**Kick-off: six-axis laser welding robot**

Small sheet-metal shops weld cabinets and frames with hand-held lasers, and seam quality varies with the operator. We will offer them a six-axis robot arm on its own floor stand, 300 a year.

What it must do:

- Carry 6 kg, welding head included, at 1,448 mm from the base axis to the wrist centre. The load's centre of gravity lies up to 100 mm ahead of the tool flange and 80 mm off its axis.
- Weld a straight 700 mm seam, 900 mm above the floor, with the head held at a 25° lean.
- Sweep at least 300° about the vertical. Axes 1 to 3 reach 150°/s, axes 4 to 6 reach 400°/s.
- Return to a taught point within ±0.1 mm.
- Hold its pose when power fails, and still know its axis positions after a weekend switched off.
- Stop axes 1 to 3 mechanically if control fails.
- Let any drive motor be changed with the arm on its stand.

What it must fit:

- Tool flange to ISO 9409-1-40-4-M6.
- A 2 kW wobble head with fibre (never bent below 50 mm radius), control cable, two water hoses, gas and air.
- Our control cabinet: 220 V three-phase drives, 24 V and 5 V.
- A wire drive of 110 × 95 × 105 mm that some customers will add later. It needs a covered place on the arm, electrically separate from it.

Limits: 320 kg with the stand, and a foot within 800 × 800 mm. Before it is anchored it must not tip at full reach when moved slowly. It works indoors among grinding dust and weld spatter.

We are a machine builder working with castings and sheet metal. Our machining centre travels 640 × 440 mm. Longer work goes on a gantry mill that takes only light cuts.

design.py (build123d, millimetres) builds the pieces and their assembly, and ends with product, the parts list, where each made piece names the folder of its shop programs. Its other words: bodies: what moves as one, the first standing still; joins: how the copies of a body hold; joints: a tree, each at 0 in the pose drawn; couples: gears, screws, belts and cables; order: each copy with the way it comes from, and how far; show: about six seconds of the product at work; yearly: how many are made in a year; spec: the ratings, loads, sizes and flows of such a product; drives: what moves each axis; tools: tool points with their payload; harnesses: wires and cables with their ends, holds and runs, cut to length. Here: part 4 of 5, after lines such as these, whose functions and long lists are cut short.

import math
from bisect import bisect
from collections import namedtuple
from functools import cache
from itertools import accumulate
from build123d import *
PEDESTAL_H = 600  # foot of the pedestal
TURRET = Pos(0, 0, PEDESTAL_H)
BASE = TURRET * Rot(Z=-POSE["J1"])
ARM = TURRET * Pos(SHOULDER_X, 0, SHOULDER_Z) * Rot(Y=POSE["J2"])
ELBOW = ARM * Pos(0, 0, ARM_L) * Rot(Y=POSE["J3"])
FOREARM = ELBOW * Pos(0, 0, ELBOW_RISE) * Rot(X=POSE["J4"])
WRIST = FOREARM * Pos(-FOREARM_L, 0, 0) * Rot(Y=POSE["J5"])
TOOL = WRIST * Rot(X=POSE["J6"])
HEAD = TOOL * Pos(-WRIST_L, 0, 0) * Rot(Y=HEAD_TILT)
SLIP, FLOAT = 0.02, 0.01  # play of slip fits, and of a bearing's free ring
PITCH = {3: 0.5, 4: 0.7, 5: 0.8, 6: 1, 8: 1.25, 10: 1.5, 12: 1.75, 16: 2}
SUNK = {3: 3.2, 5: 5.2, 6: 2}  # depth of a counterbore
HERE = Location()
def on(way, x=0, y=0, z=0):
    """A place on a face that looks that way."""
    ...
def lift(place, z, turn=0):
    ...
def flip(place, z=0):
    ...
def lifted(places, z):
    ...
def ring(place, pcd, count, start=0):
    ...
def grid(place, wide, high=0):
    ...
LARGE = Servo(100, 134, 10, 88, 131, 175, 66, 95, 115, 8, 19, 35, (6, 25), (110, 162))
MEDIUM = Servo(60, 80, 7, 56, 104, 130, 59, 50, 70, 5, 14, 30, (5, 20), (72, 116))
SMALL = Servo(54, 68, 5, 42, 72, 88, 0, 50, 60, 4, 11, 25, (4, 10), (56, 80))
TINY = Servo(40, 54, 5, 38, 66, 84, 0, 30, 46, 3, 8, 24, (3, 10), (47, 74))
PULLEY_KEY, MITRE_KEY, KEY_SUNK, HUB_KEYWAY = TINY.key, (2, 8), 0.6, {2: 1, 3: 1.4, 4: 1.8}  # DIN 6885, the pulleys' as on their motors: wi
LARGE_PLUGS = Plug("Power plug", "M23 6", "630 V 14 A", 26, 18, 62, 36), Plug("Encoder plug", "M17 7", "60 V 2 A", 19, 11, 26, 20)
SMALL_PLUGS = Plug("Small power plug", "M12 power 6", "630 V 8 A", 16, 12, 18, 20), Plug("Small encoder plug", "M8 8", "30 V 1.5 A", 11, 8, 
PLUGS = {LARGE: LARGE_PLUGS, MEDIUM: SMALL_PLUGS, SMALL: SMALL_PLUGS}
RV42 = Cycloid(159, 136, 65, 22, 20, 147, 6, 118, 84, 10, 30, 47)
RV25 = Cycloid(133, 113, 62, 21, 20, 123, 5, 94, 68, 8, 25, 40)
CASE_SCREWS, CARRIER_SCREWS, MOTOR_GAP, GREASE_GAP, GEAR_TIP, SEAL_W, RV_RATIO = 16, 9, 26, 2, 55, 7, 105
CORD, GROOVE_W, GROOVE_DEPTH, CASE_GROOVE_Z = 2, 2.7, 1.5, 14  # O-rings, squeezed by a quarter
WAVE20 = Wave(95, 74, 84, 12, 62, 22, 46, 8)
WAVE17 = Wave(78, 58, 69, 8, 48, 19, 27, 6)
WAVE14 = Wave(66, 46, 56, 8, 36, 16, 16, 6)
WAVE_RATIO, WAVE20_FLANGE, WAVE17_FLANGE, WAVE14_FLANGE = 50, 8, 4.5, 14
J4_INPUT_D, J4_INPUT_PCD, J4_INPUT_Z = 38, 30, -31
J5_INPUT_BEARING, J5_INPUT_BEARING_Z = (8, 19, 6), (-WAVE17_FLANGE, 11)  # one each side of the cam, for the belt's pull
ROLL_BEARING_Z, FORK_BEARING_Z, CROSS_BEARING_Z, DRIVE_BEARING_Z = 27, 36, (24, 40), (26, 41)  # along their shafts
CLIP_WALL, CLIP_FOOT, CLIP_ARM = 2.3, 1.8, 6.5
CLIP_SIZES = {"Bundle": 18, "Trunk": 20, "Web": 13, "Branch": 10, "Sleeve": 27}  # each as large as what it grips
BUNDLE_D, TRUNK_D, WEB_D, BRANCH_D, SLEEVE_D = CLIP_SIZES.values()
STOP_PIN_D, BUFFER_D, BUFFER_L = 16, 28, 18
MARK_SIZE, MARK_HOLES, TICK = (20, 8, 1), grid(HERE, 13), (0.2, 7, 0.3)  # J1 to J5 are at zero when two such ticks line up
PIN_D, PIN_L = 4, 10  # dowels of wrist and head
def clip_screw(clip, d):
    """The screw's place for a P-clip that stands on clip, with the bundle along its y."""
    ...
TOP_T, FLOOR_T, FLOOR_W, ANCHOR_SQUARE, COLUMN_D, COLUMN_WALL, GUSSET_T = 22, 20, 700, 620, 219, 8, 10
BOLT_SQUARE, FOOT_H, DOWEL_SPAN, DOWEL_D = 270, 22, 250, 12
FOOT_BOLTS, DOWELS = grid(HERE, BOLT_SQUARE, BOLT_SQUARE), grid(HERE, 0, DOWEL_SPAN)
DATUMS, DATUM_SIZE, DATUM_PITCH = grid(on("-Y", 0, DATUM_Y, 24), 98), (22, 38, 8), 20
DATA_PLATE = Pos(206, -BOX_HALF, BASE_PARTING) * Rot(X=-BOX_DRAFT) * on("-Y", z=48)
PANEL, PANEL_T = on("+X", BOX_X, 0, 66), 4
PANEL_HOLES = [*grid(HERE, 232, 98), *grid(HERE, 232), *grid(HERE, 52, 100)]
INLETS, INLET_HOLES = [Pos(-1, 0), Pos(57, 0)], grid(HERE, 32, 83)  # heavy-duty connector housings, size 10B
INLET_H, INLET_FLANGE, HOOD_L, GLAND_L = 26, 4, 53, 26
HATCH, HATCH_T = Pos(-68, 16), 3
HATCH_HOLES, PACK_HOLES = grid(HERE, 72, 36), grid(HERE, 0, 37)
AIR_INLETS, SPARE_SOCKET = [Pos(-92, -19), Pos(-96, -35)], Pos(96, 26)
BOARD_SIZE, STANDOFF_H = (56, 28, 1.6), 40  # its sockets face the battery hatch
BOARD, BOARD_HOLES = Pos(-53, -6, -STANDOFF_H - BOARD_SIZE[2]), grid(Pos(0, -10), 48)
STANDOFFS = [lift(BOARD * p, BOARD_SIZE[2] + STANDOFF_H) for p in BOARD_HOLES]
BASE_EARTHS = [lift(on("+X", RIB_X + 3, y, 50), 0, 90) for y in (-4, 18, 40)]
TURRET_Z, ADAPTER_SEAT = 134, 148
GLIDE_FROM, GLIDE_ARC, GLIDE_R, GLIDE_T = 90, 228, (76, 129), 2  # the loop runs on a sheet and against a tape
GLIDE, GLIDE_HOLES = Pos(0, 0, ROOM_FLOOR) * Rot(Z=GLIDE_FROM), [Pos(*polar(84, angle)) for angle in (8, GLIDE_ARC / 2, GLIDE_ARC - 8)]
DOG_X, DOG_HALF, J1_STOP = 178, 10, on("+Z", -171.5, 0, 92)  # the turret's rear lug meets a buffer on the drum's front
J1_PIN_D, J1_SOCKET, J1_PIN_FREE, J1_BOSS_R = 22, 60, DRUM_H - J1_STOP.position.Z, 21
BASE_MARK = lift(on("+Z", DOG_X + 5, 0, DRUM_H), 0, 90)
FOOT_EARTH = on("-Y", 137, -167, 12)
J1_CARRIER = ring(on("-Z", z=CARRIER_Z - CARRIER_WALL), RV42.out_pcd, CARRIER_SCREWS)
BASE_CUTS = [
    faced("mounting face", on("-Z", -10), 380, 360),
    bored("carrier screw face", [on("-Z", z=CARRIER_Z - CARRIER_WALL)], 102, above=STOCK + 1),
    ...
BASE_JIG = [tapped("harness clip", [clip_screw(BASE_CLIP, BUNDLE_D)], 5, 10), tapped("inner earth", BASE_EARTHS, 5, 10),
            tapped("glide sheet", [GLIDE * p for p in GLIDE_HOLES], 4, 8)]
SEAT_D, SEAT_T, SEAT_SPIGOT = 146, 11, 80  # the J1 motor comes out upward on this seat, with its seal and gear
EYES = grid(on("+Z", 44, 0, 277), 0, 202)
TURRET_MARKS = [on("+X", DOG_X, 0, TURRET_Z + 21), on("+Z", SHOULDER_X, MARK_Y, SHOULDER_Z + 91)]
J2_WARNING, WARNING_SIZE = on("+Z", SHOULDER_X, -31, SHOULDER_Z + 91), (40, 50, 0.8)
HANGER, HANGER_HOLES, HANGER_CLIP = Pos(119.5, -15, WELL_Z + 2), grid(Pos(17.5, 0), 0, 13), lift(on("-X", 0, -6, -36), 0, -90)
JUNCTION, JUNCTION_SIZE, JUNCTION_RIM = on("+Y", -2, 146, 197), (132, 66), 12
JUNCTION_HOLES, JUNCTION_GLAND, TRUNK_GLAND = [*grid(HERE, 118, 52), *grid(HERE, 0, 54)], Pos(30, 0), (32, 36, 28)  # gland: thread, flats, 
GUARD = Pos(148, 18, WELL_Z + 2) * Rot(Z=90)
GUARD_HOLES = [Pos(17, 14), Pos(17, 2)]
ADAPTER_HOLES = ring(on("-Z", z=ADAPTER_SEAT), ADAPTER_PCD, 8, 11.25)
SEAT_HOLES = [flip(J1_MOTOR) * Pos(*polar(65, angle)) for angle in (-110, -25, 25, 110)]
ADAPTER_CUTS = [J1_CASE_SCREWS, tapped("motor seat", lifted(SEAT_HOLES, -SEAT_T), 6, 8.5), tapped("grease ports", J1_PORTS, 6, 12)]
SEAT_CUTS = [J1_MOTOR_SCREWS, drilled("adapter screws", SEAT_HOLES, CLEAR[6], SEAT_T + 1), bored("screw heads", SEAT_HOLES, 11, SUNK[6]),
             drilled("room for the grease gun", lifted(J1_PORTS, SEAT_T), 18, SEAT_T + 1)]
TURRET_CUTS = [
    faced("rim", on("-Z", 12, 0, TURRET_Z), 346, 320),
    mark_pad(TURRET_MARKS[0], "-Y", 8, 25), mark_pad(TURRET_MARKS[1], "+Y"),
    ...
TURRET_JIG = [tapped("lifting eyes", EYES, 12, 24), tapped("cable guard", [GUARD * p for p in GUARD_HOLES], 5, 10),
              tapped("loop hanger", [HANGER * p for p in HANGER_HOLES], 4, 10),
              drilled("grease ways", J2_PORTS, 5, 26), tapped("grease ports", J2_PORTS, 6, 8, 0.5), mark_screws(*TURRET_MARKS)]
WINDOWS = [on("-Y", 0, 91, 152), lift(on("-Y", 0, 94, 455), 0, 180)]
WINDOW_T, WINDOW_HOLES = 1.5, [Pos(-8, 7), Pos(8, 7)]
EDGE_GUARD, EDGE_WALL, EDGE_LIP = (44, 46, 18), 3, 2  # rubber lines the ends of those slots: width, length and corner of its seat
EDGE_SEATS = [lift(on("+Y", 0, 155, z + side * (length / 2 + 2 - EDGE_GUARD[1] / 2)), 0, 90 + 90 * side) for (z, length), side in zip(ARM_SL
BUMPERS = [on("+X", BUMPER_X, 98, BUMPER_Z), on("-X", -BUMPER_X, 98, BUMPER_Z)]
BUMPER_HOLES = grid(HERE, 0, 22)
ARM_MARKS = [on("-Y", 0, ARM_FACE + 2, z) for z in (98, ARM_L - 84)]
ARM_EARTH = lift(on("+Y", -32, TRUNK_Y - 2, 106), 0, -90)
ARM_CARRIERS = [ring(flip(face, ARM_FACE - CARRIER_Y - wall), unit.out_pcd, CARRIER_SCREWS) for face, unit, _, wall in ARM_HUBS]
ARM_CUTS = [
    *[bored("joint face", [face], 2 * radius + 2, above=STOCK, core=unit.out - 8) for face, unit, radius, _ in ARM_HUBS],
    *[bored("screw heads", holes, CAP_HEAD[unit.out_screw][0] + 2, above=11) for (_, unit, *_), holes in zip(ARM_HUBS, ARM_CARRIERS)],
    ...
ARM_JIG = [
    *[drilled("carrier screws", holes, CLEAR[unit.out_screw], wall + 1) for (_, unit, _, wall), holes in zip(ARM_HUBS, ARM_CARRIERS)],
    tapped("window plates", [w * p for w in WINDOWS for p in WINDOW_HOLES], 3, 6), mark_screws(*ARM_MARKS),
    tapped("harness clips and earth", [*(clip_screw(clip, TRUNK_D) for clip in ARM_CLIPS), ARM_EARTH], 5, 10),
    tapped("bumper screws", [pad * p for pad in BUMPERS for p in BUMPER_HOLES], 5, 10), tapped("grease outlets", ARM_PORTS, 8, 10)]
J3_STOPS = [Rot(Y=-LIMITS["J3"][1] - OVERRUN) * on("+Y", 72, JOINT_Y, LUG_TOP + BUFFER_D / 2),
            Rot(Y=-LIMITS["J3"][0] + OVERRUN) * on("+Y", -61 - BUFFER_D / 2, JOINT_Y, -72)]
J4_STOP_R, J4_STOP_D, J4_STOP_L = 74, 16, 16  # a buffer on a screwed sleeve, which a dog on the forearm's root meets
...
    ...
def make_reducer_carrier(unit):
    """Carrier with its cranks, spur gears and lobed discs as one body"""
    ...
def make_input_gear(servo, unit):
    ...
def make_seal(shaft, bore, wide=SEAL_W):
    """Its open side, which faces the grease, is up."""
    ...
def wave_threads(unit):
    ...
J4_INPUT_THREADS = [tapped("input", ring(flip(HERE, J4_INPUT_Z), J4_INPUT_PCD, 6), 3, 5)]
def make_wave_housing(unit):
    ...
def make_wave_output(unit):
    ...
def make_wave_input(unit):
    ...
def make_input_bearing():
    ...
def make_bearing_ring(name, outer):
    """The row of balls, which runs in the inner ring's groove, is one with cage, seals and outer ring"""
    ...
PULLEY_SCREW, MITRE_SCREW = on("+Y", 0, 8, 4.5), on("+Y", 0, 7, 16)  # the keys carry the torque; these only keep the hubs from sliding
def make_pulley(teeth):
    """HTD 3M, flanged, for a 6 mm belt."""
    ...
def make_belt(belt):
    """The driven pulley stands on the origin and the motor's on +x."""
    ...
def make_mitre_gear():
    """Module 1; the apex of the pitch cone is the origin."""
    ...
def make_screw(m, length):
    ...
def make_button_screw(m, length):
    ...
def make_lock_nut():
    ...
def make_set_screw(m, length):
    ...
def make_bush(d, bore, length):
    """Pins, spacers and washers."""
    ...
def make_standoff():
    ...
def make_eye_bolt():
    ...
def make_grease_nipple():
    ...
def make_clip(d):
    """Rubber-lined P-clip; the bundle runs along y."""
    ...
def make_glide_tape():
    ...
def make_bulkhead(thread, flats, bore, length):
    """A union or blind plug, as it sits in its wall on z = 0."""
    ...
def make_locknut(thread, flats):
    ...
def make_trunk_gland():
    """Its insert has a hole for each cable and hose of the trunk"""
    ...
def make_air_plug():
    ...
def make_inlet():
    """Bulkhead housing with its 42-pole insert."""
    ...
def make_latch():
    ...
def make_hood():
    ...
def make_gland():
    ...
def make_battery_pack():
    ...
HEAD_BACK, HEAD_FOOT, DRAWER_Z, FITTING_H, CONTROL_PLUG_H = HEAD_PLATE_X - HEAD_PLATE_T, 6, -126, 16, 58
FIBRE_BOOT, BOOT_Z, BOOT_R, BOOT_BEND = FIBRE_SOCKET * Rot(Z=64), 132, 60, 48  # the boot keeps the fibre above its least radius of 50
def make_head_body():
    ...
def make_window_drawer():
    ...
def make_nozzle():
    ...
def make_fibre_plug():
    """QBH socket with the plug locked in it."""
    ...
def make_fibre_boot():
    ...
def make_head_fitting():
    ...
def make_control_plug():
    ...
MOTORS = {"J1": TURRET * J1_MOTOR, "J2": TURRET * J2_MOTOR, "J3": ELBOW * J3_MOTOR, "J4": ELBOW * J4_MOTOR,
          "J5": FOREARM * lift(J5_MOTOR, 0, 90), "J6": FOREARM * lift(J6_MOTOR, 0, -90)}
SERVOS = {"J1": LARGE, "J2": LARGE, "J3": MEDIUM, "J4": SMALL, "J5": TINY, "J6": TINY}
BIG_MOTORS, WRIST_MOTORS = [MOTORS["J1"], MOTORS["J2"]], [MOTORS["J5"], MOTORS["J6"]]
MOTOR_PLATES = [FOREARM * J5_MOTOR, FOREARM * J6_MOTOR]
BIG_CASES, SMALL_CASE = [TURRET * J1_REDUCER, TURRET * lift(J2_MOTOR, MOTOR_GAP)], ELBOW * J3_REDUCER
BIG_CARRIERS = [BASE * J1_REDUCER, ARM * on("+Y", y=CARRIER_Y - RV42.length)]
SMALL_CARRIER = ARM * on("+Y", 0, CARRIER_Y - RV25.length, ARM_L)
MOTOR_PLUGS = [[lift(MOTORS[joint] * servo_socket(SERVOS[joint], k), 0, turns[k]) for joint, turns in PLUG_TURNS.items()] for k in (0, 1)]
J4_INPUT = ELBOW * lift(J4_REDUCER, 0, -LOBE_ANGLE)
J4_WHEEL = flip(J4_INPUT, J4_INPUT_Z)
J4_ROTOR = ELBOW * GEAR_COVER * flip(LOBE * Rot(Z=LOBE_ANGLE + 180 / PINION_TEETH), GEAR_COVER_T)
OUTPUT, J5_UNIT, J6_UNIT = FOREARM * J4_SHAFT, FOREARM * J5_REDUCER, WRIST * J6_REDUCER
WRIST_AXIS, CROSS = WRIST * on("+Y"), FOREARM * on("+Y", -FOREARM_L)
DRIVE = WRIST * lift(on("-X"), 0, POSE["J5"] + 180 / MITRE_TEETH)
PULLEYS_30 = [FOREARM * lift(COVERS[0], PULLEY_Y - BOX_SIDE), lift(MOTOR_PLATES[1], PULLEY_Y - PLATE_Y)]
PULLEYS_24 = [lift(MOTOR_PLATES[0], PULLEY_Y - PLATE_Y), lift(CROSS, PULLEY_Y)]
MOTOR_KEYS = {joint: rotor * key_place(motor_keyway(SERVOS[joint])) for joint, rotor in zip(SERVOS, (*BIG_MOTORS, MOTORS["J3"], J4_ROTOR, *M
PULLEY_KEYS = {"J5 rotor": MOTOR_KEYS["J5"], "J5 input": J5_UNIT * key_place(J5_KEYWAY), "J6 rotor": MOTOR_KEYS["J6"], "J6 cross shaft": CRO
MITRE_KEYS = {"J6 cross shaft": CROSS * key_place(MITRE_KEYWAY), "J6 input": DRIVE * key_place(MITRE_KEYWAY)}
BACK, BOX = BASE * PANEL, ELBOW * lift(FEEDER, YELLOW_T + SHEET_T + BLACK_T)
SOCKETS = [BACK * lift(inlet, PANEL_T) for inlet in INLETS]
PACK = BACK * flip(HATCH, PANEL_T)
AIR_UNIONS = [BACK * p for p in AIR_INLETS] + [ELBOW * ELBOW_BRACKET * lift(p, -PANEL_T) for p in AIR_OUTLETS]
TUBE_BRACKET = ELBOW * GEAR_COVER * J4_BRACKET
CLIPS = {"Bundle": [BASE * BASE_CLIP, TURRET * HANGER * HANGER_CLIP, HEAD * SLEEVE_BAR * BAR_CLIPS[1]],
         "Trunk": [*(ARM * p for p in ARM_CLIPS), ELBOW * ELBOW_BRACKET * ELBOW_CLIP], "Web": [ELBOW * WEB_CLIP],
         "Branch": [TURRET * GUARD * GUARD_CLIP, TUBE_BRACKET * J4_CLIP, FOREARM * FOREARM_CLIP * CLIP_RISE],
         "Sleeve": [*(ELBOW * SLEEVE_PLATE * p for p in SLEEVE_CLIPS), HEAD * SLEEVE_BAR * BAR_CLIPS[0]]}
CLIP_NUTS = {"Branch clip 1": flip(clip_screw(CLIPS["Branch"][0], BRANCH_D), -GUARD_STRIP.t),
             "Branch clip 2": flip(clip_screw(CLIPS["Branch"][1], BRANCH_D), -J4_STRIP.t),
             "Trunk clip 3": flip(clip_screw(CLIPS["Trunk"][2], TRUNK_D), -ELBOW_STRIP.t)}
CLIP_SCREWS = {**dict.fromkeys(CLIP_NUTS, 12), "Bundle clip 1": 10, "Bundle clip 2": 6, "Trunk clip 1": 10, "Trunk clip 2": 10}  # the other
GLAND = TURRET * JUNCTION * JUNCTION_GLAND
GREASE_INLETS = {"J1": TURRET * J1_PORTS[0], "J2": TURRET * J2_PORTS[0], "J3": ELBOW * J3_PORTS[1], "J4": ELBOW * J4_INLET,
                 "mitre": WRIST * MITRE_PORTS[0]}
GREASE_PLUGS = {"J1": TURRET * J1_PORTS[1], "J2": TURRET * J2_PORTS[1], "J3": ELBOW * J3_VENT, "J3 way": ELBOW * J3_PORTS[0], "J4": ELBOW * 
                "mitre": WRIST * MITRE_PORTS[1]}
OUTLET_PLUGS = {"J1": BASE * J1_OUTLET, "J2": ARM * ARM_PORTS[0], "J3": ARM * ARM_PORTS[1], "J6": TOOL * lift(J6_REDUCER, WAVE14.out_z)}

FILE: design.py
MARKS = [link * p for link, places in ((BASE, [BASE_MARK]), (TURRET, TURRET_MARKS), (ARM, ARM_MARKS), (ELBOW, ELBOW_MARKS), (FOREARM, FOREARM_MARKS),
                                       (WRIST, [WRIST_MARK])) for p in places]
EARTHS, LUG_T, TOOTHED_T = [*(BASE * p for p in BASE_EARTHS), ARM * ARM_EARTH, FOREARM * FOREARM_EARTH], 1, 0.6

BUFFERS = [BASE * lift(J1_STOP, J1_PIN_FREE), *(ELBOW * lift(p, z) for p in J3_STOPS for z in (0, BUFFER_L))]
BUMPER_SEATS = [ARM * pad * p for pad in BUMPERS for p in BUMPER_HOLES]
SMALL_PINS = [*(WRIST * J5_FACE * lift(p, -2) for p in J5_PINS), *(HEAD * HEAD_PLATE * p for p in WEDGE_PINS + lifted(HEAD_PINS, HEAD_PLATE_T))]
BEAM = HEAD * Pos(BEAM_X, 0, DRAWER_Z)

# Screwed joints: thread, length, link, places of the holes, height of the heads over them.
FIXINGS = {
    "foot": (16, 40, BASE, FOOT_BOLTS, FOOT_H),
    "J1 carrier": (10, 35, BASE, J1_CARRIER, 0),
    "J2 carrier": (10, 35, ARM, ARM_CARRIERS[0], 0),
    "J3 carrier": (8, 30, ARM, ARM_CARRIERS[1], 0),
    "adapter": (8, 25, TURRET, ADAPTER_HOLES, ADAPTER_SEAT - TURRET_Z),
    **{f"{joint} motor": (servo.screw, length, MOTORS[joint], ring(flip(HERE), servo.pcd, 4, 45), servo.flange)
       for (joint, servo), length in zip(SERVOS.items(), (20, 25, 16, 12, 8, 8))},
    "motor seat": (6, 16, TURRET, SEAT_HOLES, -SUNK[6]),
    **{f"{joint} case": (unit.screw, 30, case, ring(HERE, unit.pcd, CASE_SCREWS), unit.seat + unit.flange)
       for joint, unit, case in zip(MOTORS, (RV42, RV42, RV25), (*BIG_CASES, SMALL_CASE))},
    **{f"{joint} gear": (5, GEAR_TIP - SERVOS[joint].reach + 10, MOTORS[joint], [HERE], GEAR_TIP) for joint in ("J1", "J2", "J3")},
    "datum": (6, 16, BASE, [p for d in DATUMS for p in grid(d, 0, DATUM_PITCH)], DATUM_SIZE[2]),
    "outer earth": (5, 8, BASE, [FOOT_EARTH], 1),
    **{f"earth {k}": (5, 10, HERE, [place], LUG_T + TOOTHED_T) for k, place in enumerate(EARTHS, 1)},
    "glide sheet": (4, 8, BASE * GLIDE, GLIDE_HOLES, GLIDE_T),
    "panel": (4, 10, BACK, PANEL_HOLES, PANEL_T),
    "inlets": (4, 8, HERE, [socket * p for socket in SOCKETS for p in INLET_HOLES], INLET_FLANGE),
    "battery cover": (3, 6, BACK * HATCH, HATCH_HOLES, PANEL_T + HATCH_T),
    "battery pack": (3, 6, PACK, PACK_HOLES, 3),
    "board": (3, 6, BACK * BOARD, [flip(p) for p in BOARD_HOLES], 0),
    "guard": (5, 10, TURRET * GUARD, GUARD_HOLES, GUARD_STRIP.t),
    "hanger": (4, 12, TURRET * HANGER, HANGER_HOLES, HANGER_STRIP.t),
    "junction cover": (4, 10, TURRET * JUNCTION, JUNCTION_HOLES, PANEL_T),
    **{f"{kind} clip {k}": (5, CLIP_SCREWS.get(f"{kind} clip {k}", 8), HERE, [clip_screw(clip, CLIP_SIZES[kind])], CLIP_FOOT)
       for kind, places in CLIPS.items() for k, clip in enumerate(places, 1)},
    "windows": (3, 6, ARM, [w * p for w in WINDOWS for p in WINDOW_HOLES], WINDOW_T),
    "sleeve plate": (8, 150, ELBOW * SLEEVE_PLATE, POST_HOLES, SLEEVE_PLATE_T),
    "J4 reducer": (3, 16, ELBOW * J4_REDUCER, ring(HERE, WAVE20.pcd, WAVE20.count), WAVE20_FLANGE),
    "J4 shaft": (4, 16, OUTPUT, ring(HERE, WAVE20.out_pcd, WAVE20.out_count), SHAFT_FLOOR),
    "J4 wheel": (3, 6, J4_WHEEL, ring(HERE, J4_INPUT_PCD, 6), GEAR_WEB),
    "gear cover": (5, 20, ELBOW * GEAR_COVER, GEAR_COVER_HOLES, GEAR_COVER_T),
    "tube bracket": (4, 10, TUBE_BRACKET, J4_BRACKET_HOLES, J4_STRIP.t),
    "elbow bracket": (5, 12, ELBOW * ELBOW_BRACKET, ELBOW_BRACKET_HOLES, ELBOW_STRIP.t),
    "feeder pad": (5, 12, ELBOW * FEEDER, FEEDER_HOLES, YELLOW_T - SUNK[5]),
    "feeder corners": (4, 16, BOX, FEEDER_CORNERS, 0),
    "feeder ends": (3, 10, ELBOW * FEEDER, [flip(p, YELLOW_T + SHEET_T) for p in END_SCREWS], -SUNK[3]),
    "hood far": (3, 8, BOX * Rot(Z=90), HOOD_HOLES[:4], 0),
    "hood near": (3, 8, BOX * Rot(Z=90), HOOD_HOLES[4:], 0),
    "forearm": (5, 16, FOREARM * ROOT, ROOT_HOLES, ROOT_T),
    "J4 stop": (6, 55, ELBOW, [J4_STOP], J4_STOP_L),
    "J5 reducer": (3, 10, J5_UNIT, ring(flip(HERE), WAVE17.pcd, WAVE17.count), WAVE17_FLANGE),
    "J5 output": (4, 12, WRIST, J5_OUTPUT, WASHER_T),
    "retainer": (3, 8, WRIST * RETAINER, RETAINER_HOLES, RETAINER_T),
    "J6 cam": (3, 10, DRIVE, [HERE], CAM_SCREW_Z),
    "trunnion": (3, 20, WRIST_AXIS, ring(HERE, TRUNNION_PCD, 6, 30), PULLEY_Y),
    "J6 reducer": (3, 16, J6_UNIT, ring(HERE, WAVE14.pcd, WAVE14.count), WAVE14_FLANGE - 4),
    "flange": (4, 10, TOOL * FLANGE, ring(HERE, WAVE14.out_pcd, WAVE14.out_count), FLANGE_FLOOR),
    **{f"{joint} plate": (4, 10, plate, PLATE_HOLES, PLATE_T) for joint, plate in zip(("J5", "J6"), MOTOR_PLATES)},
    "near cover": (4, 12, FOREARM * COVERS[0], COVER_HOLES, COVER_RIM),
    "far cover": (4, 12, FOREARM * COVERS[1], COVER_HOLES, COVER_RIM),
    "sleeve bar": (6, 100, HEAD, BAR_POSTS, SPACER_L + SLEEVE_BAR_T),
    "wedge": (6, 16, TOOL * FLANGE, FLANGE_HOLES, WEDGE_GRIP),
    "head plate": (5, 12, HEAD * HEAD_PLATE, WEDGE_HOLES, HEAD_PLATE_T - SUNK[5]),
    "head": (4, 16, HEAD * HEAD_PLATE, HEAD_HOLES, HEAD_PLATE_T + HEAD_FOOT)}


def screw_rows(m, length):
    """Joint and place of every screw of one size."""
    return [(name, link * lift(p, high)) for name, (*size, link, places, high) in FIXINGS.items() if size == [m, length] for p in places]


def copies(piece, places):
    return [place * piece for place in places]


def screws(m, length):
    return copies(make_screw(m, length), [place for _, place in screw_rows(m, length)])


if __name__ == "__main__":
    assembly = Compound(children=[
        lift(BASE, -PEDESTAL_H) * make_floor_plate(),  # Floor plate-1
        lift(BASE, FLOOR_T - PEDESTAL_H) * make_column(),  # Column-1
        *copies(make_gusset(), [p * on("-Y", y=GUSSET_T / 2) for p in ring(lift(BASE, FLOOR_T - PEDESTAL_H), COLUMN_D, 4, 45)]),  # Gusset
        lift(BASE, -TOP_T) * make_top_plate(),  # Top plate-1
        *copies(make_bush(DOWEL_D, 0, 20), [BASE * lift(p, -11) for p in DOWELS]),  # Base dowel
        BASE * make_base(),  # Base-1
        BASE * GLIDE * make_glide_sheet(),  # Glide sheet-1
        BASE * GLIDE * make_glide_tape(),  # Glide tape-1
        BASE * DATA_PLATE * make_data_plate(),  # Data plate-1
        BASE * J1_STOP * make_waist_stop_pin(),  # Waist stop pin-1
        *copies(make_elbow_stop_pin(), [ELBOW * p for p in J3_STOPS]),  # Elbow stop pin
        *copies(make_stop_buffer(), BUFFERS),  # Stop buffer
        *copies(make_datum_block(), [BASE * p for p in DATUMS]),  # Datum block
        BACK * make_connector_panel(),  # Connector panel-1
        *copies(make_inlet(), SOCKETS),  # Connector housing
        *copies(make_latch(), [lift(p, 0, turn) for p in SOCKETS for turn in (0, 180)]),  # Connector latch
        *copies(make_hood(), lifted(SOCKETS, INLET_H)),  # Connector hood
        *copies(make_gland(), lifted(SOCKETS, INLET_H + HOOD_L)),  # Hood gland
        BACK * SPARE_SOCKET * make_bulkhead(16, 20, 0, 22),  # Spare port cap-1
        *copies(make_bulkhead(8, 12, 4, 16), AIR_UNIONS),  # Air union
        BACK * SPARE_SOCKET * make_locknut(16, 20),  # Spare port nut-1
        *copies(make_locknut(8, 12), AIR_UNIONS),  # Union nut
        *copies(make_air_plug(), lifted(AIR_UNIONS[:2], 16)),  # Air plug
        BACK * lift(HATCH, PANEL_T) * make_battery_cover(),  # Battery cover-1
        PACK * make_battery_pack(),  # Battery pack-1
        *copies(make_standoff(), [BACK * flip(p) for p in STANDOFFS]),  # Standoff
        BACK * BOARD * make_battery_board(),  # Battery board-1
        TURRET * make_turret(),  # Turret-1
        *copies(make_warning_plate(), [TURRET * J2_WARNING, ELBOW * J3_WARNING]),  # Warning plate
        TURRET * make_waist_adapter(),  # Waist adapter-1
        TURRET * make_waist_motor_seat(),  # Waist motor seat-1
        lift(TURRET, ADAPTER_TOP - GROOVE_DEPTH + CORD / 2) * make_o_ring(SEAT_SPIGOT),  # Motor seat ring-1
        *copies(make_eye_bolt(), [TURRET * p for p in EYES]),  # Lifting eye
        TURRET * GUARD * make_cable_guard(),  # Cable guard-1
        TURRET * HANGER * make_loop_hanger(),  # Loop hanger-1
        TURRET * JUNCTION * make_junction_cover(),  # Junction cover-1
        GLAND * make_trunk_gland(),  # Trunk gland-1
        GLAND * make_locknut(*TRUNK_GLAND[:2]),  # Gland nut-1
        *copies(make_stator(LARGE), BIG_MOTORS),  # Large motor stator
        *copies(make_brake(LARGE), BIG_MOTORS),  # Large motor brake
        *copies(make_encoder(LARGE), BIG_MOTORS),  # Large motor encoder
        *copies(make_rotor(LARGE), BIG_MOTORS),  # Large motor rotor
        *copies(make_cap_screw(LARGE), [place * p for place in BIG_MOTORS for p in CAP_SCREWS[LARGE][1]]),  # Large motor screw
        *copies(make_key(LARGE.key), [MOTOR_KEYS["J1"], MOTOR_KEYS["J2"]]),  # Large key
        *copies(make_motor_plug(LARGE_PLUGS[0]), MOTOR_PLUGS[0][:2]),  # Power plug
        *copies(make_motor_plug(LARGE_PLUGS[1]), MOTOR_PLUGS[1][:2]),  # Encoder plug
        *copies(make_motor_plug(SMALL_PLUGS[0]), MOTOR_PLUGS[0][2:]),  # Small power plug
        *copies(make_motor_plug(SMALL_PLUGS[1]), MOTOR_PLUGS[1][2:]),  # Small encoder plug
        *copies(make_seal(RV42.hub, RV42.seal), lifted(BIG_MOTORS, MOTOR_GAP - GREASE_GAP - SEAL_W)),  # Large seal
        *copies(make_input_gear(LARGE, RV42), BIG_MOTORS),  # Large input gear
        *copies(make_reducer_case(RV42), BIG_CASES),  # Large reducer case
        *copies(make_main_bearing(RV42), [lift(p, row[2]) for p in BIG_CASES for row in main_bearing_seats(RV42)]),  # Large main bearing
        *copies(make_reducer_carrier(RV42), BIG_CARRIERS),  # Large reducer carrier
        *copies(make_o_ring(ring_bores(RV42)[0]), lifted(BIG_CASES, CASE_GROOVE_Z)),  # Large case ring
        *copies(make_o_ring(ring_bores(RV42)[1]), lifted(BIG_CARRIERS, RV42.length - GROOVE_DEPTH + CORD / 2)),  # Large face ring
        ARM * make_lower_arm(),  # Lower arm-1
        *copies(make_bumper(), [ARM * p for p in BUMPERS]),  # Bumper
        *copies(make_bush(BUMPER_SLEEVE_D, 5.3, BUMPER_FLOOR), BUMPER_SEATS),  # Bumper sleeve
        *copies(make_bush(10, 5.3, 1), lifted(BUMPER_SEATS, BUMPER_FLOOR) + [BASE * FOOT_EARTH]),  # Washer
        *copies(make_button_screw(5, 12), lifted(BUMPER_SEATS, BUMPER_FLOOR + 1)),  # Bumper screw
        *copies(make_window_plate(), [ARM * p for p in WINDOWS]),  # Window plate
        *copies(make_edge_guard(), [ARM * flip(p, EDGE_LIP) for p in EDGE_SEATS]),  # Edge guard
        ELBOW * make_elbow_housing(),  # Elbow housing-1
        MOTORS["J3"] * make_stator(MEDIUM),  # Elbow motor stator-1
        MOTORS["J3"] * make_brake(MEDIUM),  # Elbow motor brake-1
        MOTORS["J3"] * make_encoder(MEDIUM),  # Elbow motor encoder-1
        MOTORS["J3"] * make_rotor(MEDIUM),  # Elbow motor rotor-1
        *copies(make_cap_screw(MEDIUM), [MOTORS["J3"] * p for p in CAP_SCREWS[MEDIUM][1]]),  # Elbow motor screw
        MOTOR_KEYS["J3"] * make_key(MEDIUM.key),  # Elbow key-1
        lift(MOTORS["J3"], MOTOR_GAP - GREASE_GAP - SEAL_W) * make_seal(RV25.hub, RV25.seal),  # Elbow seal-1
        MOTORS["J3"] * make_input_gear(MEDIUM, RV25),  # Elbow input gear-1
        SMALL_CASE * make_reducer_case(RV25),  # Elbow reducer case-1
        *copies(make_main_bearing(RV25), [lift(SMALL_CASE, row[2]) for row in main_bearing_seats(RV25)]),  # Elbow main bearing
        SMALL_CARRIER * make_reducer_carrier(RV25),  # Elbow reducer carrier-1
        lift(SMALL_CASE, CASE_GROOVE_Z) * make_o_ring(ring_bores(RV25)[0]),  # Elbow case ring-1
        lift(SMALL_CARRIER, RV25.length - GROOVE_DEPTH + CORD / 2) * make_o_ring(ring_bores(RV25)[1]),  # Elbow face ring-1
        ELBOW * ELBOW_BRACKET * make_elbow_bracket(),  # Elbow bracket-1
        ELBOW * J4_REDUCER * make_wave_housing(WAVE20),  # Roll reducer housing-1
        lift(OUTPUT, -WAVE20.out_z) * make_wave_output(WAVE20),  # Roll reducer output-1
        J4_INPUT * make_wave_input(WAVE20),  # Roll reducer input-1
        J4_WHEEL * make_roll_gear(),  # Roll gear-1
        J4_ROTOR * make_roll_pinion(),  # Roll pinion-1
        J4_ROTOR * PINION_SCREW * make_set_screw(4, 6),  # Pinion set screw-1
        MOTOR_KEYS["J4"] * make_key(SMALL.key),  # Roll key-1
        MOTORS["J4"] * make_stator(SMALL),  # Roll motor stator-1
        MOTORS["J4"] * make_brake(SMALL),  # Roll motor brake-1
        MOTORS["J4"] * make_encoder(SMALL),  # Roll motor encoder-1
        J4_ROTOR * make_rotor(SMALL),  # Roll motor rotor-1
        *copies(make_cap_screw(SMALL), [MOTORS["J4"] * p for p in CAP_SCREWS[SMALL][1]]),  # Roll motor screw
        lift(MOTORS["J4"], J4_SEAL_Z) * make_seal(SMALL.shaft - SLIP, J4_SEAL_D),  # Roll seal-1
        ELBOW * GEAR_COVER * make_gear_cover(),  # Gear cover-1
        *copies(make_bush(4, 0, 16), [ELBOW * GEAR_COVER * lift(p, -7) for p in GEAR_COVER_PINS]),  # Cover dowel
        ELBOW * flip(GEAR_COVER, GEAR_COVER_T - 1) * make_seal(TUBE_D, TUBE_SEAL_D),  # Tube seal-1
        TUBE_BRACKET * make_tube_bracket(),  # Tube bracket-1
        OUTPUT * make_roll_shaft(),  # Roll shaft-1
        OUTPUT * make_cable_tube(),  # Cable tube-1
        lift(OUTPUT, ROLL_BEARING_Z) * make_bearing_ring("J4", True),  # Roll bearing outer-1
        lift(OUTPUT, ROLL_BEARING_Z) * make_bearing_ring("J4", False),  # Roll bearing inner-1
        ELBOW * FEEDER * make_insulating_plate(),  # Insulating plate-1
        ELBOW * lift(FEEDER, YELLOW_T) * make_insulating_sheet(),  # Insulating sheet-1
        lift(BOX, -BLACK_T) * make_feeder_plate(),  # Feeder plate-1
        *copies(make_feeder_end_wall(), [BOX * p * on("+X", -END_T / 2) for p in FEEDER_ENDS]),  # Feeder end wall
        BOX * Rot(Z=90) * make_feeder_hood(),  # Feeder hood-1
        BOX * on("-Y", y=FEEDER_BOX[1] / 2) * make_feeder_door(),  # Feeder door-1
        FOREARM * make_forearm(),  # Forearm-1
        ELBOW * J4_STOP * make_stop_sleeve(),  # Stop sleeve-1
        ELBOW * J4_STOP * make_roll_buffer(),  # Roll buffer-1
        FOREARM * NAME_PLATE * make_name_plate(),  # Name plate-1
        *copies(make_side_cover(), [FOREARM * p for p in COVERS]),  # Side cover
        *copies(make_motor_plate(), MOTOR_PLATES),  # Motor plate
        *copies(make_stator(TINY), WRIST_MOTORS),  # Wrist motor stator
        *copies(make_brake(TINY), WRIST_MOTORS),  # Wrist motor brake
        *copies(make_encoder(TINY), WRIST_MOTORS),  # Wrist motor encoder
        *copies(make_rotor(TINY), MOTOR_PLATES),  # Wrist motor rotor
        *copies(make_pulley(24), PULLEYS_24),  # Small pulley
        *copies(make_pulley(30), PULLEYS_30),  # Large pulley
        FOREARM * lift(COVERS[0], BELT_Y - BOX_SIDE) * make_belt(J5_BELT),  # Bend belt-1
        FOREARM * lift(COVERS[1], BELT_Y - BOX_SIDE) * make_belt(J6_BELT),  # Twist belt-1
        J5_UNIT * make_wave_housing(WAVE17),  # Bend reducer housing-1
        lift(WRIST_AXIS, J5_REDUCER.position.Y) * make_wave_output(WAVE17),  # Bend reducer output-1
        J5_UNIT * make_wave_input(WAVE17),  # Bend reducer input-1
        *copies(make_input_bearing(), [lift(J5_UNIT, z) for z in J5_INPUT_BEARING_Z]),  # Bend reducer bearing
        *copies(make_bush(9, 4.3, WASHER_T), [WRIST * p for p in J5_OUTPUT]),  # Wrist washer
        *copies(make_bush(PIN_D, 0, PIN_L), lifted(SMALL_PINS, -PIN_L / 2)),  # Small dowel
        WRIST * make_wrist_body(),  # Wrist body-1
        WRIST_AXIS * make_trunnion(),  # Trunnion-1
        flip(WRIST_AXIS, SEAL_SHOULDER) * make_seal(*CROSS_SEAL),  # Cross seal-1
        lift(WRIST_AXIS, TRUNNION_GROOVE[1] + GROOVE_W / 2) * make_o_ring(TRUNNION_GROOVE[0]),  # Trunnion ring-1
        lift(WRIST_AXIS, FORK_BEARING_Z) * make_bearing_ring("Fork", True),  # Fork bearing outer-1
        lift(WRIST_AXIS, FORK_BEARING_Z) * make_bearing_ring("Fork", False),  # Fork bearing inner-1
        *copies(make_bearing_ring("Cross", True), [lift(CROSS, z) for z in CROSS_BEARING_Z]),  # Cross bearing outer
        *copies(make_bearing_ring("Cross", False), [lift(CROSS, z) for z in CROSS_BEARING_Z]),  # Cross bearing inner
        CROSS * make_cross_shaft(),  # Cross shaft-1
        DRIVE * make_drive_shaft(),  # Drive shaft-1
        *copies(make_mitre_gear(), [CROSS, DRIVE]),  # Mitre gear
        *copies(make_key(PULLEY_KEY), PULLEY_KEYS.values()),  # Pulley key
        *copies(make_key(MITRE_KEY), MITRE_KEYS.values()),  # Mitre key
        *copies(make_set_screw(3, 4), [p * PULLEY_SCREW for p in PULLEYS_24 + PULLEYS_30] + [CROSS * MITRE_SCREW, DRIVE * MITRE_SCREW]),  # Set screw
        *copies(make_bearing_ring("Drive", True), [lift(DRIVE, z) for z in DRIVE_BEARING_Z]),  # Drive bearing outer
        *copies(make_bearing_ring("Drive", False), [lift(DRIVE, z) for z in DRIVE_BEARING_Z]),  # Drive bearing inner
        WRIST * RETAINER * make_bearing_retainer(),  # Bearing retainer-1
        J6_UNIT * make_wave_housing(WAVE14),  # Twist reducer housing-1
        TOOL * J6_REDUCER * make_wave_output(WAVE14),  # Twist reducer output-1
        lift(DRIVE, NOSE_L) * make_wave_input(WAVE14),  # Twist reducer input-1
        TOOL * FLANGE * make_tool_flange(),  # Tool flange-1
        TOOL * FLANGE * lift(FLANGE_PIN, -5) * make_bush(6, 0, 12),  # Flange dowel-1
        HEAD * make_head_wedge(),  # Head wedge-1
        TOOL * FLANGE * make_head_spigot(),  # Head spigot-1
        HEAD * HEAD_PLATE * make_head_plate(),  # Head plate-1
        HEAD * make_head_body(),  # Laser head-1
        lift(BEAM, 16) * make_bush(20, 0, 4),  # Focus lens-1
        BEAM * make_window_drawer(),  # Window drawer-1
        *copies(make_bush(18, 0, 2), [lift(BEAM, z) for z in (-14, -8)]),  # Protective window
        BEAM * make_nozzle(),  # Nozzle-1
        HEAD * FIBRE_SOCKET * make_fibre_plug(),  # Fibre plug-1
        HEAD * FIBRE_BOOT * make_fibre_boot(),  # Fibre boot-1
        HEAD * CONTROL_SOCKET * make_control_plug(),  # Head cable boot-1

        *copies(make_head_fitting(), [HEAD * p for p in HEAD_FITTINGS.values()]),  # Head fitting
        *copies(make_bar_post(), [HEAD * p for p in BAR_POSTS]),  # Bar post
        *copies(make_sleeve_post(), [ELBOW * POST_SEAT * p for p in POST_HOLES]),  # Sleeve post
        ELBOW * SLEEVE_PLATE * make_sleeve_plate(),  # Sleeve plate-1
        HEAD * SLEEVE_BAR * make_sleeve_bar(),  # Sleeve bar-1
        *copies(make_clip(BUNDLE_D), CLIPS["Bundle"]),  # Bundle clip
        *copies(make_clip(TRUNK_D), CLIPS["Trunk"]),  # Trunk clip
        *copies(make_clip(WEB_D), CLIPS["Web"]),  # Web clip
        *copies(make_clip(BRANCH_D), CLIPS["Branch"]),  # Branch clip
        *copies(make_clip(SLEEVE_D), CLIPS["Sleeve"]),  # Sleeve clip
        *copies(make_lock_nut(), CLIP_NUTS.values()),  # Lock nut
        *copies(make_grease_nipple(), GREASE_INLETS.values()),  # Grease nipple
        *copies(make_set_screw(6, 6), GREASE_PLUGS.values()),  # Grease plug
        *copies(make_set_screw(8, 8), OUTLET_PLUGS.values()),  # Outlet plug
        *copies(make_zero_mark(), MARKS),  # Zero mark
        WRIST * POINTER * make_zero_pointer(),  # Zero pointer-1
        *copies(make_button_screw(3, 6), [mark * lift(p, MARK_SIZE[2]) for mark in (*MARKS, WRIST * POINTER) for p in MARK_HOLES]),  # Mark screw
        *copies(make_bush(10, 5.3, TOOTHED_T), lifted(EARTHS, LUG_T)),  # Toothed washer
        *screws(3, 6),  # Screw M3x6
        *screws(3, 8),  # Screw M3x8
        *screws(3, 10),  # Screw M3x10
        *screws(3, 16),  # Screw M3x16
        *screws(3, 20),  # Screw M3x20
        *screws(4, 8),  # Screw M4x8
        *screws(4, 10),  # Screw M4x10
        *screws(4, 12),  # Screw M4x12
        *screws(4, 16),  # Screw M4x16
        *screws(5, 6),  # Screw M5x6
        *screws(5, 8),  # Screw M5x8
        *screws(5, 10),  # Screw M5x10
        *screws(5, 12),  # Screw M5x12
        *screws(5, 16),  # Screw M5x16
        *screws(5, 20),  # Screw M5x20
        *screws(5, 30),  # Screw M5x30
        *screws(5, 35),  # Screw M5x35
        *screws(6, 16),  # Screw M6x16
        *screws(6, 30),  # Screw M6x30
        *screws(6, 55),  # Screw M6x55
        *screws(6, 100),  # Screw M6x100
        *screws(8, 20),  # Screw M8x20
        *screws(8, 25),  # Screw M8x25
        *screws(8, 30),  # Screw M8x30
        *screws(8, 150),  # Screw M8x150
        *screws(10, 35),  # Screw M10x35
        *screws(16, 40),  # Screw M16x40
    ])

# ---------------------------------------------------------------- Parts list
def at(place, x=0, y=0, z=0):
    return [round(v, 3) for v in (place * Pos(x, y, z)).position]


def way(place, x=0, y=0, z=1):
    return [round(v, 6) for v in ((place * Pos(x, y, z)).position - place.position).normalized()]


def thread(place, m, depth, male=False, pitch=None):
    return {"male": male, "d": m, "pitch": pitch or PITCH[m], "from": at(place), "to": at(place, z=-depth)}


def threads(cuts):
    found = [thread(p, cut.size, cut.depth) for cut in cuts if cut.kind == "tap" for p in cut.places]
    return {"threads": found} if found else {}


def bought(name, finish, material, grams, cuts=(), **more):
    return {"bought": name, "finish": finish, "material": material, "grams": round(grams, 1), **threads(cuts), **more}


def motor_pieces(kind, servo, rating, grams, finish="black paint"):
    sockets = [{"threads": [thread(servo_socket(servo, k), PLUGS[servo][k].thread, 8, pitch=1)]} if servo in PLUGS else {} for k in (0, 1)]
    name = f"AC servo motor 220 V {rating}, {servo.side} mm flange, with 24 V brake and multi-turn absolute encoder"
    return {f"{kind} motor stator": bought(name, finish, "aluminium", 0.52 * grams),
            f"{kind} motor brake": bought(name, BLACK, "steel", 0.22 * grams, **sockets[0]),
            f"{kind} motor encoder": bought(name, "black plastic", "aluminium", 0.04 * grams, **sockets[1]),
            f"{kind} motor rotor": bought(name, BRIGHT, "steel", 0.22 * grams, shaft_thread(servo)),
            **({f"{kind} motor screw": bought(name, ZINC, "steel", CAP_SCREWS[servo][0] ** 3 / 500)} if servo in CAP_SCREWS else {})}


def cycloid_pieces(kind, unit, torque, grams):
    name = f"two-stage cycloidal reducer, {unit.d} mm, {RV_RATIO} to 1, {torque} N m, with main bearings and input gear"
    return {f"{kind} reducer case": bought(name, "grey steel", "alloy steel", 0.33 * grams), f"{kind} main bearing": bought(name, BRIGHT, "bearing steel", 0.05 * grams),
            f"{kind} reducer carrier": bought(name, "grey steel", "alloy steel", 0.55 * grams, carrier_threads(unit)),
            f"{kind} input gear": bought(name, BRIGHT, "hardened steel", 0.02 * grams),
            **{f"{kind} {where} ring": {"bought": f"ORING {bore:g}x{CORD}"} for where, bore in zip(("case", "face"), ring_bores(unit))},
            f"{kind} seal": bought(f"rotary shaft seal {unit.hub} x {unit.seal} x 7, type A, nbr", "black rubber", "rubber", 15)}


def wave_pieces(kind, unit, rating, grams, input_cuts=()):
    name = f"strain wave reducer, {rating}, {WAVE_RATIO} to 1, with crossed roller bearing" + " and two input bearings" * (unit is not WAVE14)
    return {f"{kind} reducer housing": bought(name, "grey steel", "alloy steel", 0.6 * grams),
            f"{kind} reducer output": bought(name, BRIGHT, "bearing steel", 0.25 * grams, wave_threads(unit)),
            f"{kind} reducer input": bought(name, BRIGHT, "alloy steel", 0.15 * grams, input_cuts),
            **({f"{kind} reducer bearing": bought(name, "ground steel", "bearing steel", 7)} if unit is WAVE17 else {})}


def bearing_pieces(kind, name, grams):
    return {f"{kind} bearing {side}": bought(name, "ground steel", "bearing steel", share * grams) for side, share in (("outer", 0.75), ("inner", 0.25))}


ORANGE, RED, BLACK, BRIGHT, ZINC = "#e8400c paint", "#b01828 paint", "black paint", "bright steel", "zinc steel"
IRON, CAST_ALUMINIUM, ALUMINIUM, MILD, SHEET = "ductile iron", "aluminium A356", "aluminium 6061-T6", "mild steel S235", "steel DC01"
C45, ALLOY, S355 = "steel C45", "alloy steel 42CrMo4", "structural steel S355"
MADE = {
    "Floor plate": (MILD, BLACK, []), "Column": (MILD, BLACK, []), "Gusset": (MILD, BLACK, []), "Top plate": (MILD, BLACK, top_plate().holes),
    "Base": (IRON, ORANGE, BASE_CUTS + BASE_JIG), "Datum block": (C45, "blackened steel", []),
    "Connector panel": (SHEET, ZINC, connector_panel().holes), "Battery cover": (SHEET, BLACK, battery_cover().holes), "Battery board": ("FR4", "green plastic", []),
    "Turret": (IRON, ORANGE, TURRET_CUTS + TURRET_JIG), "Waist adapter": (C45, "blackened steel", ADAPTER_CUTS), "Cable guard": (S355, ORANGE, GUARD_STRIP.holes),
    "Lower arm": (IRON, ORANGE, ARM_CUTS + ARM_JIG), "Bumper": ("rubber NBR", "black rubber", []), "Window plate": (SHEET, BLACK, []),
    "Sleeve post": (ALUMINIUM, BLACK, []), "Sleeve plate": (ALUMINIUM, BLACK, sleeve_plate().holes), "Elbow housing": (CAST_ALUMINIUM, ORANGE, ELBOW_CUTS + ELBOW_JIG),
    "Elbow bracket": (S355, BLACK, ELBOW_STRIP.holes), "Tube bracket": (S355, BLACK, J4_STRIP.holes), "Gear cover": (ALUMINIUM, ORANGE, GEAR_COVER_CUTS),
    "Roll gear": (ALLOY, "steel", []), "Roll pinion": (ALLOY, "steel", PINION_CUTS), "Roll shaft": (C45, ORANGE, OUTPUT_SHAFT_CUTS), "Cable tube": (ALLOY, "steel", []),
    "Insulating sheet": ("phenolic laminate", "#e6b014 plastic", []), "Warning plate": ("stainless steel 304", "#e6b014 paint", []),
    "Insulating plate": ("phenolic laminate", "#e6b014 plastic", []), "Feeder plate": (ALUMINIUM, BLACK, feeder_plate().holes),
    "Feeder end wall": (ALUMINIUM, "aluminium", feeder_end().holes), "Feeder hood": (SHEET, RED, []), "Feeder door": (SHEET, RED, []),
    "Forearm": (CAST_ALUMINIUM, ORANGE, FOREARM_CUTS + FOREARM_ROOT_CUTS + FOREARM_JIG), "Side cover": (CAST_ALUMINIUM, ORANGE, []),
    "Name plate": ("stainless steel 304", "stainless steel", []), "Zero mark": ("stainless steel 304", "stainless steel", []),
    "Motor plate": (MILD, ZINC, motor_plate().holes), "Wrist body": (CAST_ALUMINIUM, ORANGE, WRIST_CUTS + WRIST_JIG), "Trunnion": (C45, "steel", []),
    "Cross shaft": (ALLOY, "steel", []), "Drive shaft": (ALLOY, "steel", DRIVE_CUTS), "Tool flange": (C45, "nickel", FLANGE_CUTS),
    "Head wedge": (ALUMINIUM, "aluminium", WEDGE_JIG), "Head plate": (ALUMINIUM, "aluminium", head_plate().holes), "Sleeve bar": (ALUMINIUM, BLACK, sleeve_bar().holes),
    "Waist motor seat": (C45, "blackened steel", SEAT_CUTS), "Stop buffer": ("rubber NBR", "black rubber", []), "Glide sheet": ("acetal (POM)", "white plastic", []),
    "Bearing retainer": (SHEET, "steel", []), "Head spigot": ("stainless steel 304", "stainless steel", []), "Zero pointer": ("stainless steel 304", "stainless steel", []),
    "Waist stop pin": (S355, "blackened steel", []), "Elbow stop pin": (S355, "blackened steel", []), "Stop sleeve": (S355, "blackened steel", []),
    "Roll buffer": ("rubber NBR", "black rubber", []), "Edge guard": ("rubber NBR", "black rubber", []), "Loop hanger": (S355, ORANGE, HANGER_STRIP.holes),
    "Junction cover": (ALUMINIUM, ORANGE, []), "Bar post": (ALUMINIUM, BLACK, []), "Data plate": ("stainless steel 304", "stainless steel", [])}
WOBBLE_HEAD = "fibre laser wobble welding head 2 kW, 24 V, with QBH socket, fittings, windows and nozzle"
HOUSING, HOOD = "heavy-duty connector 10B, bulkhead housing with latches and 42-pole insert", "heavy-duty connector 10B, hood with M25 gland and 42-pole insert"
SCREW_FINISHES = {(3, 6): "blackened steel", (5, 20): ORANGE, (6, 55): ZINC}
PIECES = {
    **{name: {"folder": name.lower().replace(" ", "_"), "material": material, "finish": finish, **threads(cuts)} for name, (material, finish, cuts) in MADE.items()},
    **motor_pieces("Large", LARGE, "1.5 kW 4.8 N m", 5600), **motor_pieces("Elbow", MEDIUM, "600 W 1.9 N m", 2100),
    **motor_pieces("Roll", SMALL, "200 W 0.64 N m, keyed shaft", 1100, "aluminium"), **motor_pieces("Wrist", TINY, "100 W 0.32 N m, keyed shaft", 600, "aluminium"),
    **cycloid_pieces("Large", RV42, 412, 6300), **cycloid_pieces("Elbow", RV25, 245, 3800),
    **wave_pieces("Roll", WAVE20, "hollow unit 20, 25 N m", 1330, J4_INPUT_THREADS),
    **wave_pieces("Bend", WAVE17, "input shaft unit 17, 16 N m", 500), **wave_pieces("Twist", WAVE14, "unit 14, 7 N m", 480),
    **bearing_pieces("Roll", "thin section bearing 80 x 100 x 10, radial, 15 kN, sealed", 150),
    **bearing_pieces("Fork", "thin section bearing 50 x 65 x 7, radial, 6.1 kN, sealed", 52),
    **bearing_pieces("Cross", "deep groove ball bearing 688-2RS, 8 x 16 x 5, sealed", 4),
    **bearing_pieces("Drive", "deep groove ball bearing 6902-2RS, 15 x 28 x 7, sealed", 16),
    **{f"{kind} key": bought(f"parallel key DIN6885 A {w} x {w} x {length}, steel C45", BRIGHT, "steel", w * w * length / 135)
       for kind, (w, length) in (("Large", LARGE.key), ("Elbow", MEDIUM.key), ("Roll", SMALL.key), ("Pulley", PULLEY_KEY), ("Mitre", MITRE_KEY))},
    "Tube seal": bought("rotary shaft seal 20 x 35 x 7, type A, nbr", "black rubber", "rubber", 10),
    "Roll seal": bought(f"rotary shaft seal {SMALL.shaft} x {J4_SEAL_D} x {SEAL_W}, type A, nbr", "black rubber", "rubber", 5),
    "Cross seal": bought("rotary shaft seal {} x {} x {}, type A, nbr".format(*CROSS_SEAL), "black rubber", "rubber", 1),
    "Motor seat ring": {"bought": f"ORING {SEAT_SPIGOT}x{CORD}"}, "Trunnion ring": {"bought": f"ORING {TRUNNION_GROOVE[0]:g}x{CORD}"},
    "Glide tape": bought("self-adhesive nylon wear tape 100 x 0.5", "white plastic", "PA6", 31, flexible=True),
    **{f"{kind} pulley": bought(f"timing pulley HTD 3M, {teeth} teeth, 6 mm belt, bore 8 with keyway", "aluminium", "aluminium 6061", grams,
                                threads=[thread(PULLEY_SCREW, 3, 4)]) for kind, teeth, grams in (("Small", 24, 12), ("Large", 30, 18))},
    **{f"{kind} belt": bought(f"timing belt round-tooth 3 mm, 6 wide, endless, {belt.teeth * BELT_PITCH} long, {belt.teeth} teeth", "black rubber", "rubber", 6, flexible=True)
       for kind, belt in (("Bend", J5_BELT), ("Twist", J6_BELT))},
    "Mitre gear": bought("mitre bevel gear module 1, 20 teeth, bore 6 with keyway, hardened", "blackened steel", "hardened steel", 15, threads=[thread(MITRE_SCREW, 3, 4)]),
    "Connector housing": bought(HOUSING, "#8d8a92 paint", "aluminium", 170), "Connector latch": bought(HOUSING, "#2c2f55 plastic", "PA6", 12),
    "Connector hood": bought(HOOD, "#8d8a92 paint", "aluminium", 230), "Hood gland": bought(HOOD, "nickel", "brass", 55),
    **{plug.name: bought(f"sealed angled circular plug with coupling ring and cable clamp, {plug.kind[-1]} poles, {plug.rating}", "black plastic", "aluminium", grams,
                         threads=[thread(HERE, plug.thread, 7, True, 1)]) for plug, grams in zip(LARGE_PLUGS + SMALL_PLUGS, (70, 30, 14, 6))},
    "Spare port cap": bought("blind plug M16 x 1.5", "black plastic", "PA6", 7, threads=[thread(Pos(0, 0, PANEL_T), 16, 11, True, 1.5)]),
    "Spare port nut": bought("locknut M16 x 1.5", "black plastic", "PA6", 1, threads=[thread(HERE, 16, 4, pitch=1.5)]),
    "Air union": bought("push-in bulkhead union M8 x 0.75, 4 mm tube, 10 bar", "brass", "brass", 10, threads=[thread(Pos(0, 0, PANEL_T), 8, 11, True, 0.75)]),
    "Union nut": bought("locknut M8 x 0.75", "brass", "brass", 2, threads=[thread(HERE, 8, 4, pitch=0.75)]),
    "Air plug": bought("push-in blanking plug 4 mm", "white plastic", "PP", 1),
    "Battery pack": bought("lithium battery pack 3.6 V 5.2 Ah, two ER14505 cells with fuse, holder and lead", "#d97a1e plastic", "ABS", 48),
    "Standoff": bought(f"hexagon standoff M3 x {STANDOFF_H}, male and female", "brass", "brass", 7, threads=[thread(HERE, 3, PANEL_T, True), thread(Pos(0, 0, STANDOFF_H), 3, 6)]),
    "Lifting eye": bought("forged lifting eye with M12 shank, 340 kg", ZINC, "steel", 170, threads=[thread(HERE, 12, 20.5, True)]),
    "Grease nipple": bought("straight lubricator with M6 shank", ZINC, "steel", 3, threads=[thread(HERE, 6, 5.5, True)]),
    **{f"{kind} clip": bought(f"cushioned cable clip for {d} mm, M5 screw", "black rubber" if kind == "Sleeve" else ZINC, "steel", d) for kind, d in CLIP_SIZES.items()},
    "Trunk gland": bought("cable gland M32 x 1.5 with multi-hole insert", "black plastic", "PA6", 26, threads=[thread(Pos(0, 0, PANEL_T), TRUNK_GLAND[0], 10, True, 1.5)]),
    "Gland nut": bought("locknut M32 x 1.5", "nickel", "brass", 11, threads=[thread(HERE, TRUNK_GLAND[0], 4, pitch=1.5)]),
    "Bumper sleeve": bought("spacer sleeve 7 x 5.3 x 3", ZINC, "steel", 0.4), "Lock nut": {"bought": "ISO7040 M5"},
    "Laser head": bought(WOBBLE_HEAD, "aluminium", "aluminium", 780), "Window drawer": bought(WOBBLE_HEAD, "aluminium", "aluminium", 35),
    "Focus lens": bought(WOBBLE_HEAD, "clear", "fused silica", 3), "Protective window": bought(WOBBLE_HEAD, "clear", "fused silica", 1),
    "Nozzle": bought(WOBBLE_HEAD, "nickel", "copper", 100), "Fibre plug": bought(WOBBLE_HEAD, "stainless steel", "stainless steel", 130),
    "Fibre boot": bought(WOBBLE_HEAD, "black plastic", "PA6", 6), "Head cable boot": bought(WOBBLE_HEAD, "black plastic", "PA6", 8),
    "Head fitting": bought(WOBBLE_HEAD, "nickel", "brass", 7),
    "Base dowel": {"bought": "ISO2338 12x20"}, "Cover dowel": {"bought": "ISO2338 4x16"}, "Flange dowel": {"bought": "ISO2338 6x12"},
    "Small dowel": {"bought": f"ISO2338 {PIN_D}x{PIN_L}"}, "Mark screw": {"bought": "ISO7380 M3x6", "finish": ZINC}, "Bumper screw": {"bought": "ISO7380 M5x12"},
    "Toothed washer": bought("serrated lock washer 5.3 x 10 x 0.6", ZINC, "spring steel", 0.3), "Wrist washer": {"bought": "ISO7089 M4"},
    "Washer": {"bought": "ISO7089 M5"}, "Set screw": {"bought": "ISO4026 M3x4"}, "Pinion set screw": {"bought": "ISO4026 M4x6"},
    "Grease plug": {"bought": "ISO4026 M6x6", "finish": "blackened steel"}, "Outlet plug": {"bought": "ISO4026 M8x8", "finish": "blackened steel"},
    **{f"Screw M{m}x{length}": {"bought": f"ISO4762 M{m}x{length}", "finish": SCREW_FINISHES.get((m, length), "blackened steel" if length >= 30 else ZINC)}
       for m, length, *_ in FIXINGS.values()}}


# ---------------------------------------------------------------- Links
def many(piece, *numbers):
    return [f"{piece}-{k}" for k in numbers]


def each(number, *pieces):
    return [f"{piece}-{number}" for piece in pieces]


def fixed(*joints):
    """The screws of these joints."""
    return [f"Screw M{m}x{length}-{k}" for joint in joints for m, length in [FIXINGS[joint][:2]]
            for k, (name, _) in enumerate(screw_rows(m, length), 1) if name == joint]


def motor(kind, number=1, parts=("stator", "brake", "encoder")):
    return [f"{kind} motor {part}-{number}" for part in parts]


def cap_screws(kind, number=1):
    count = {"Large": 8, "Elbow": 4, "Roll": 2, "Wrist": 0}[kind]
    return many(f"{kind} motor screw", *range(count * (number - 1) + 1, count * number + 1))


KEYED = {"Lock nut": CLIP_NUTS, "Grease nipple": GREASE_INLETS, "Grease plug": GREASE_PLUGS, "Outlet plug": OUTLET_PLUGS,
         "Pulley key": PULLEY_KEYS, "Mitre key": MITRE_KEYS}


def picked(piece, *keys):
    """The copies of a piece that serve these joints."""
    return [f"{piece}-{k}" for k, key in enumerate(KEYED[piece], 1) if key in keys]


def marks(*numbers):
    """Zero marks with their screws; the pointer of J6 counts as the last."""
    return [name for k in numbers for name in (f"Zero mark-{k}" if k <= len(MARKS) else "Zero pointer-1", *many("Mark screw", 2 * k - 1, 2 * k))]


def earths(*numbers):
    return many("Toothed washer", *numbers) + fixed(*(f"earth {k}" for k in numbers))


def clips(kind, *numbers):
    joints = [f"{kind} clip {k}" for k in numbers]
    return many(f"{kind} clip", *numbers) + fixed(*joints) + picked("Lock nut", *joints)


HEAD_PARTS = [*each(1, "Laser head", "Focus lens", "Window drawer", "Nozzle", "Fibre plug", "Fibre boot", "Head cable boot"),
              *many("Protective window", 1, 2), *many("Head fitting", 1, 2, 3, 4)]
BODIES = {
    "base": ["Base-1"],
    "turret": [*each(1, "Turret", "Waist adapter", "Waist motor seat", "Motor seat ring", "Cable guard", "Warning plate"), *many("Large main bearing", 1, 2, 3, 4),
               *[name for k in (1, 2) for name in motor("Large", k) + cap_screws("Large", k) + each(
                   k, "Lifting eye", "Power plug", "Encoder plug", "Large seal", "Large reducer case", "Large case ring", "Grease nipple", "Grease plug")],
               *each(1, "Loop hanger", "Junction cover", "Trunk gland", "Gland nut"), *clips("Bundle", 2), *clips("Branch", 1), *marks(2, 3),
               *fixed("adapter", "motor seat", "J1 motor", "J2 motor", "J1 case", "J2 case", "guard", "hanger", "junction cover")],
    "lower arm": [*each(1, "Lower arm", "Elbow reducer carrier", "Elbow face ring"), *each(2, "Large reducer carrier", "Large face ring"), *many("Bumper", 1, 2),
                  *[name for k in (1, 2, 3, 4) for name in each(k, "Bumper sleeve", "Washer", "Bumper screw")], *many("Window plate", 1, 2),
                  *picked("Outlet plug", "J2", "J3"), *many("Edge guard", 1, 2), *clips("Trunk", 1, 2), *marks(4, 5), *earths(4),
                  *fixed("J2 carrier", "J3 carrier", "windows")],
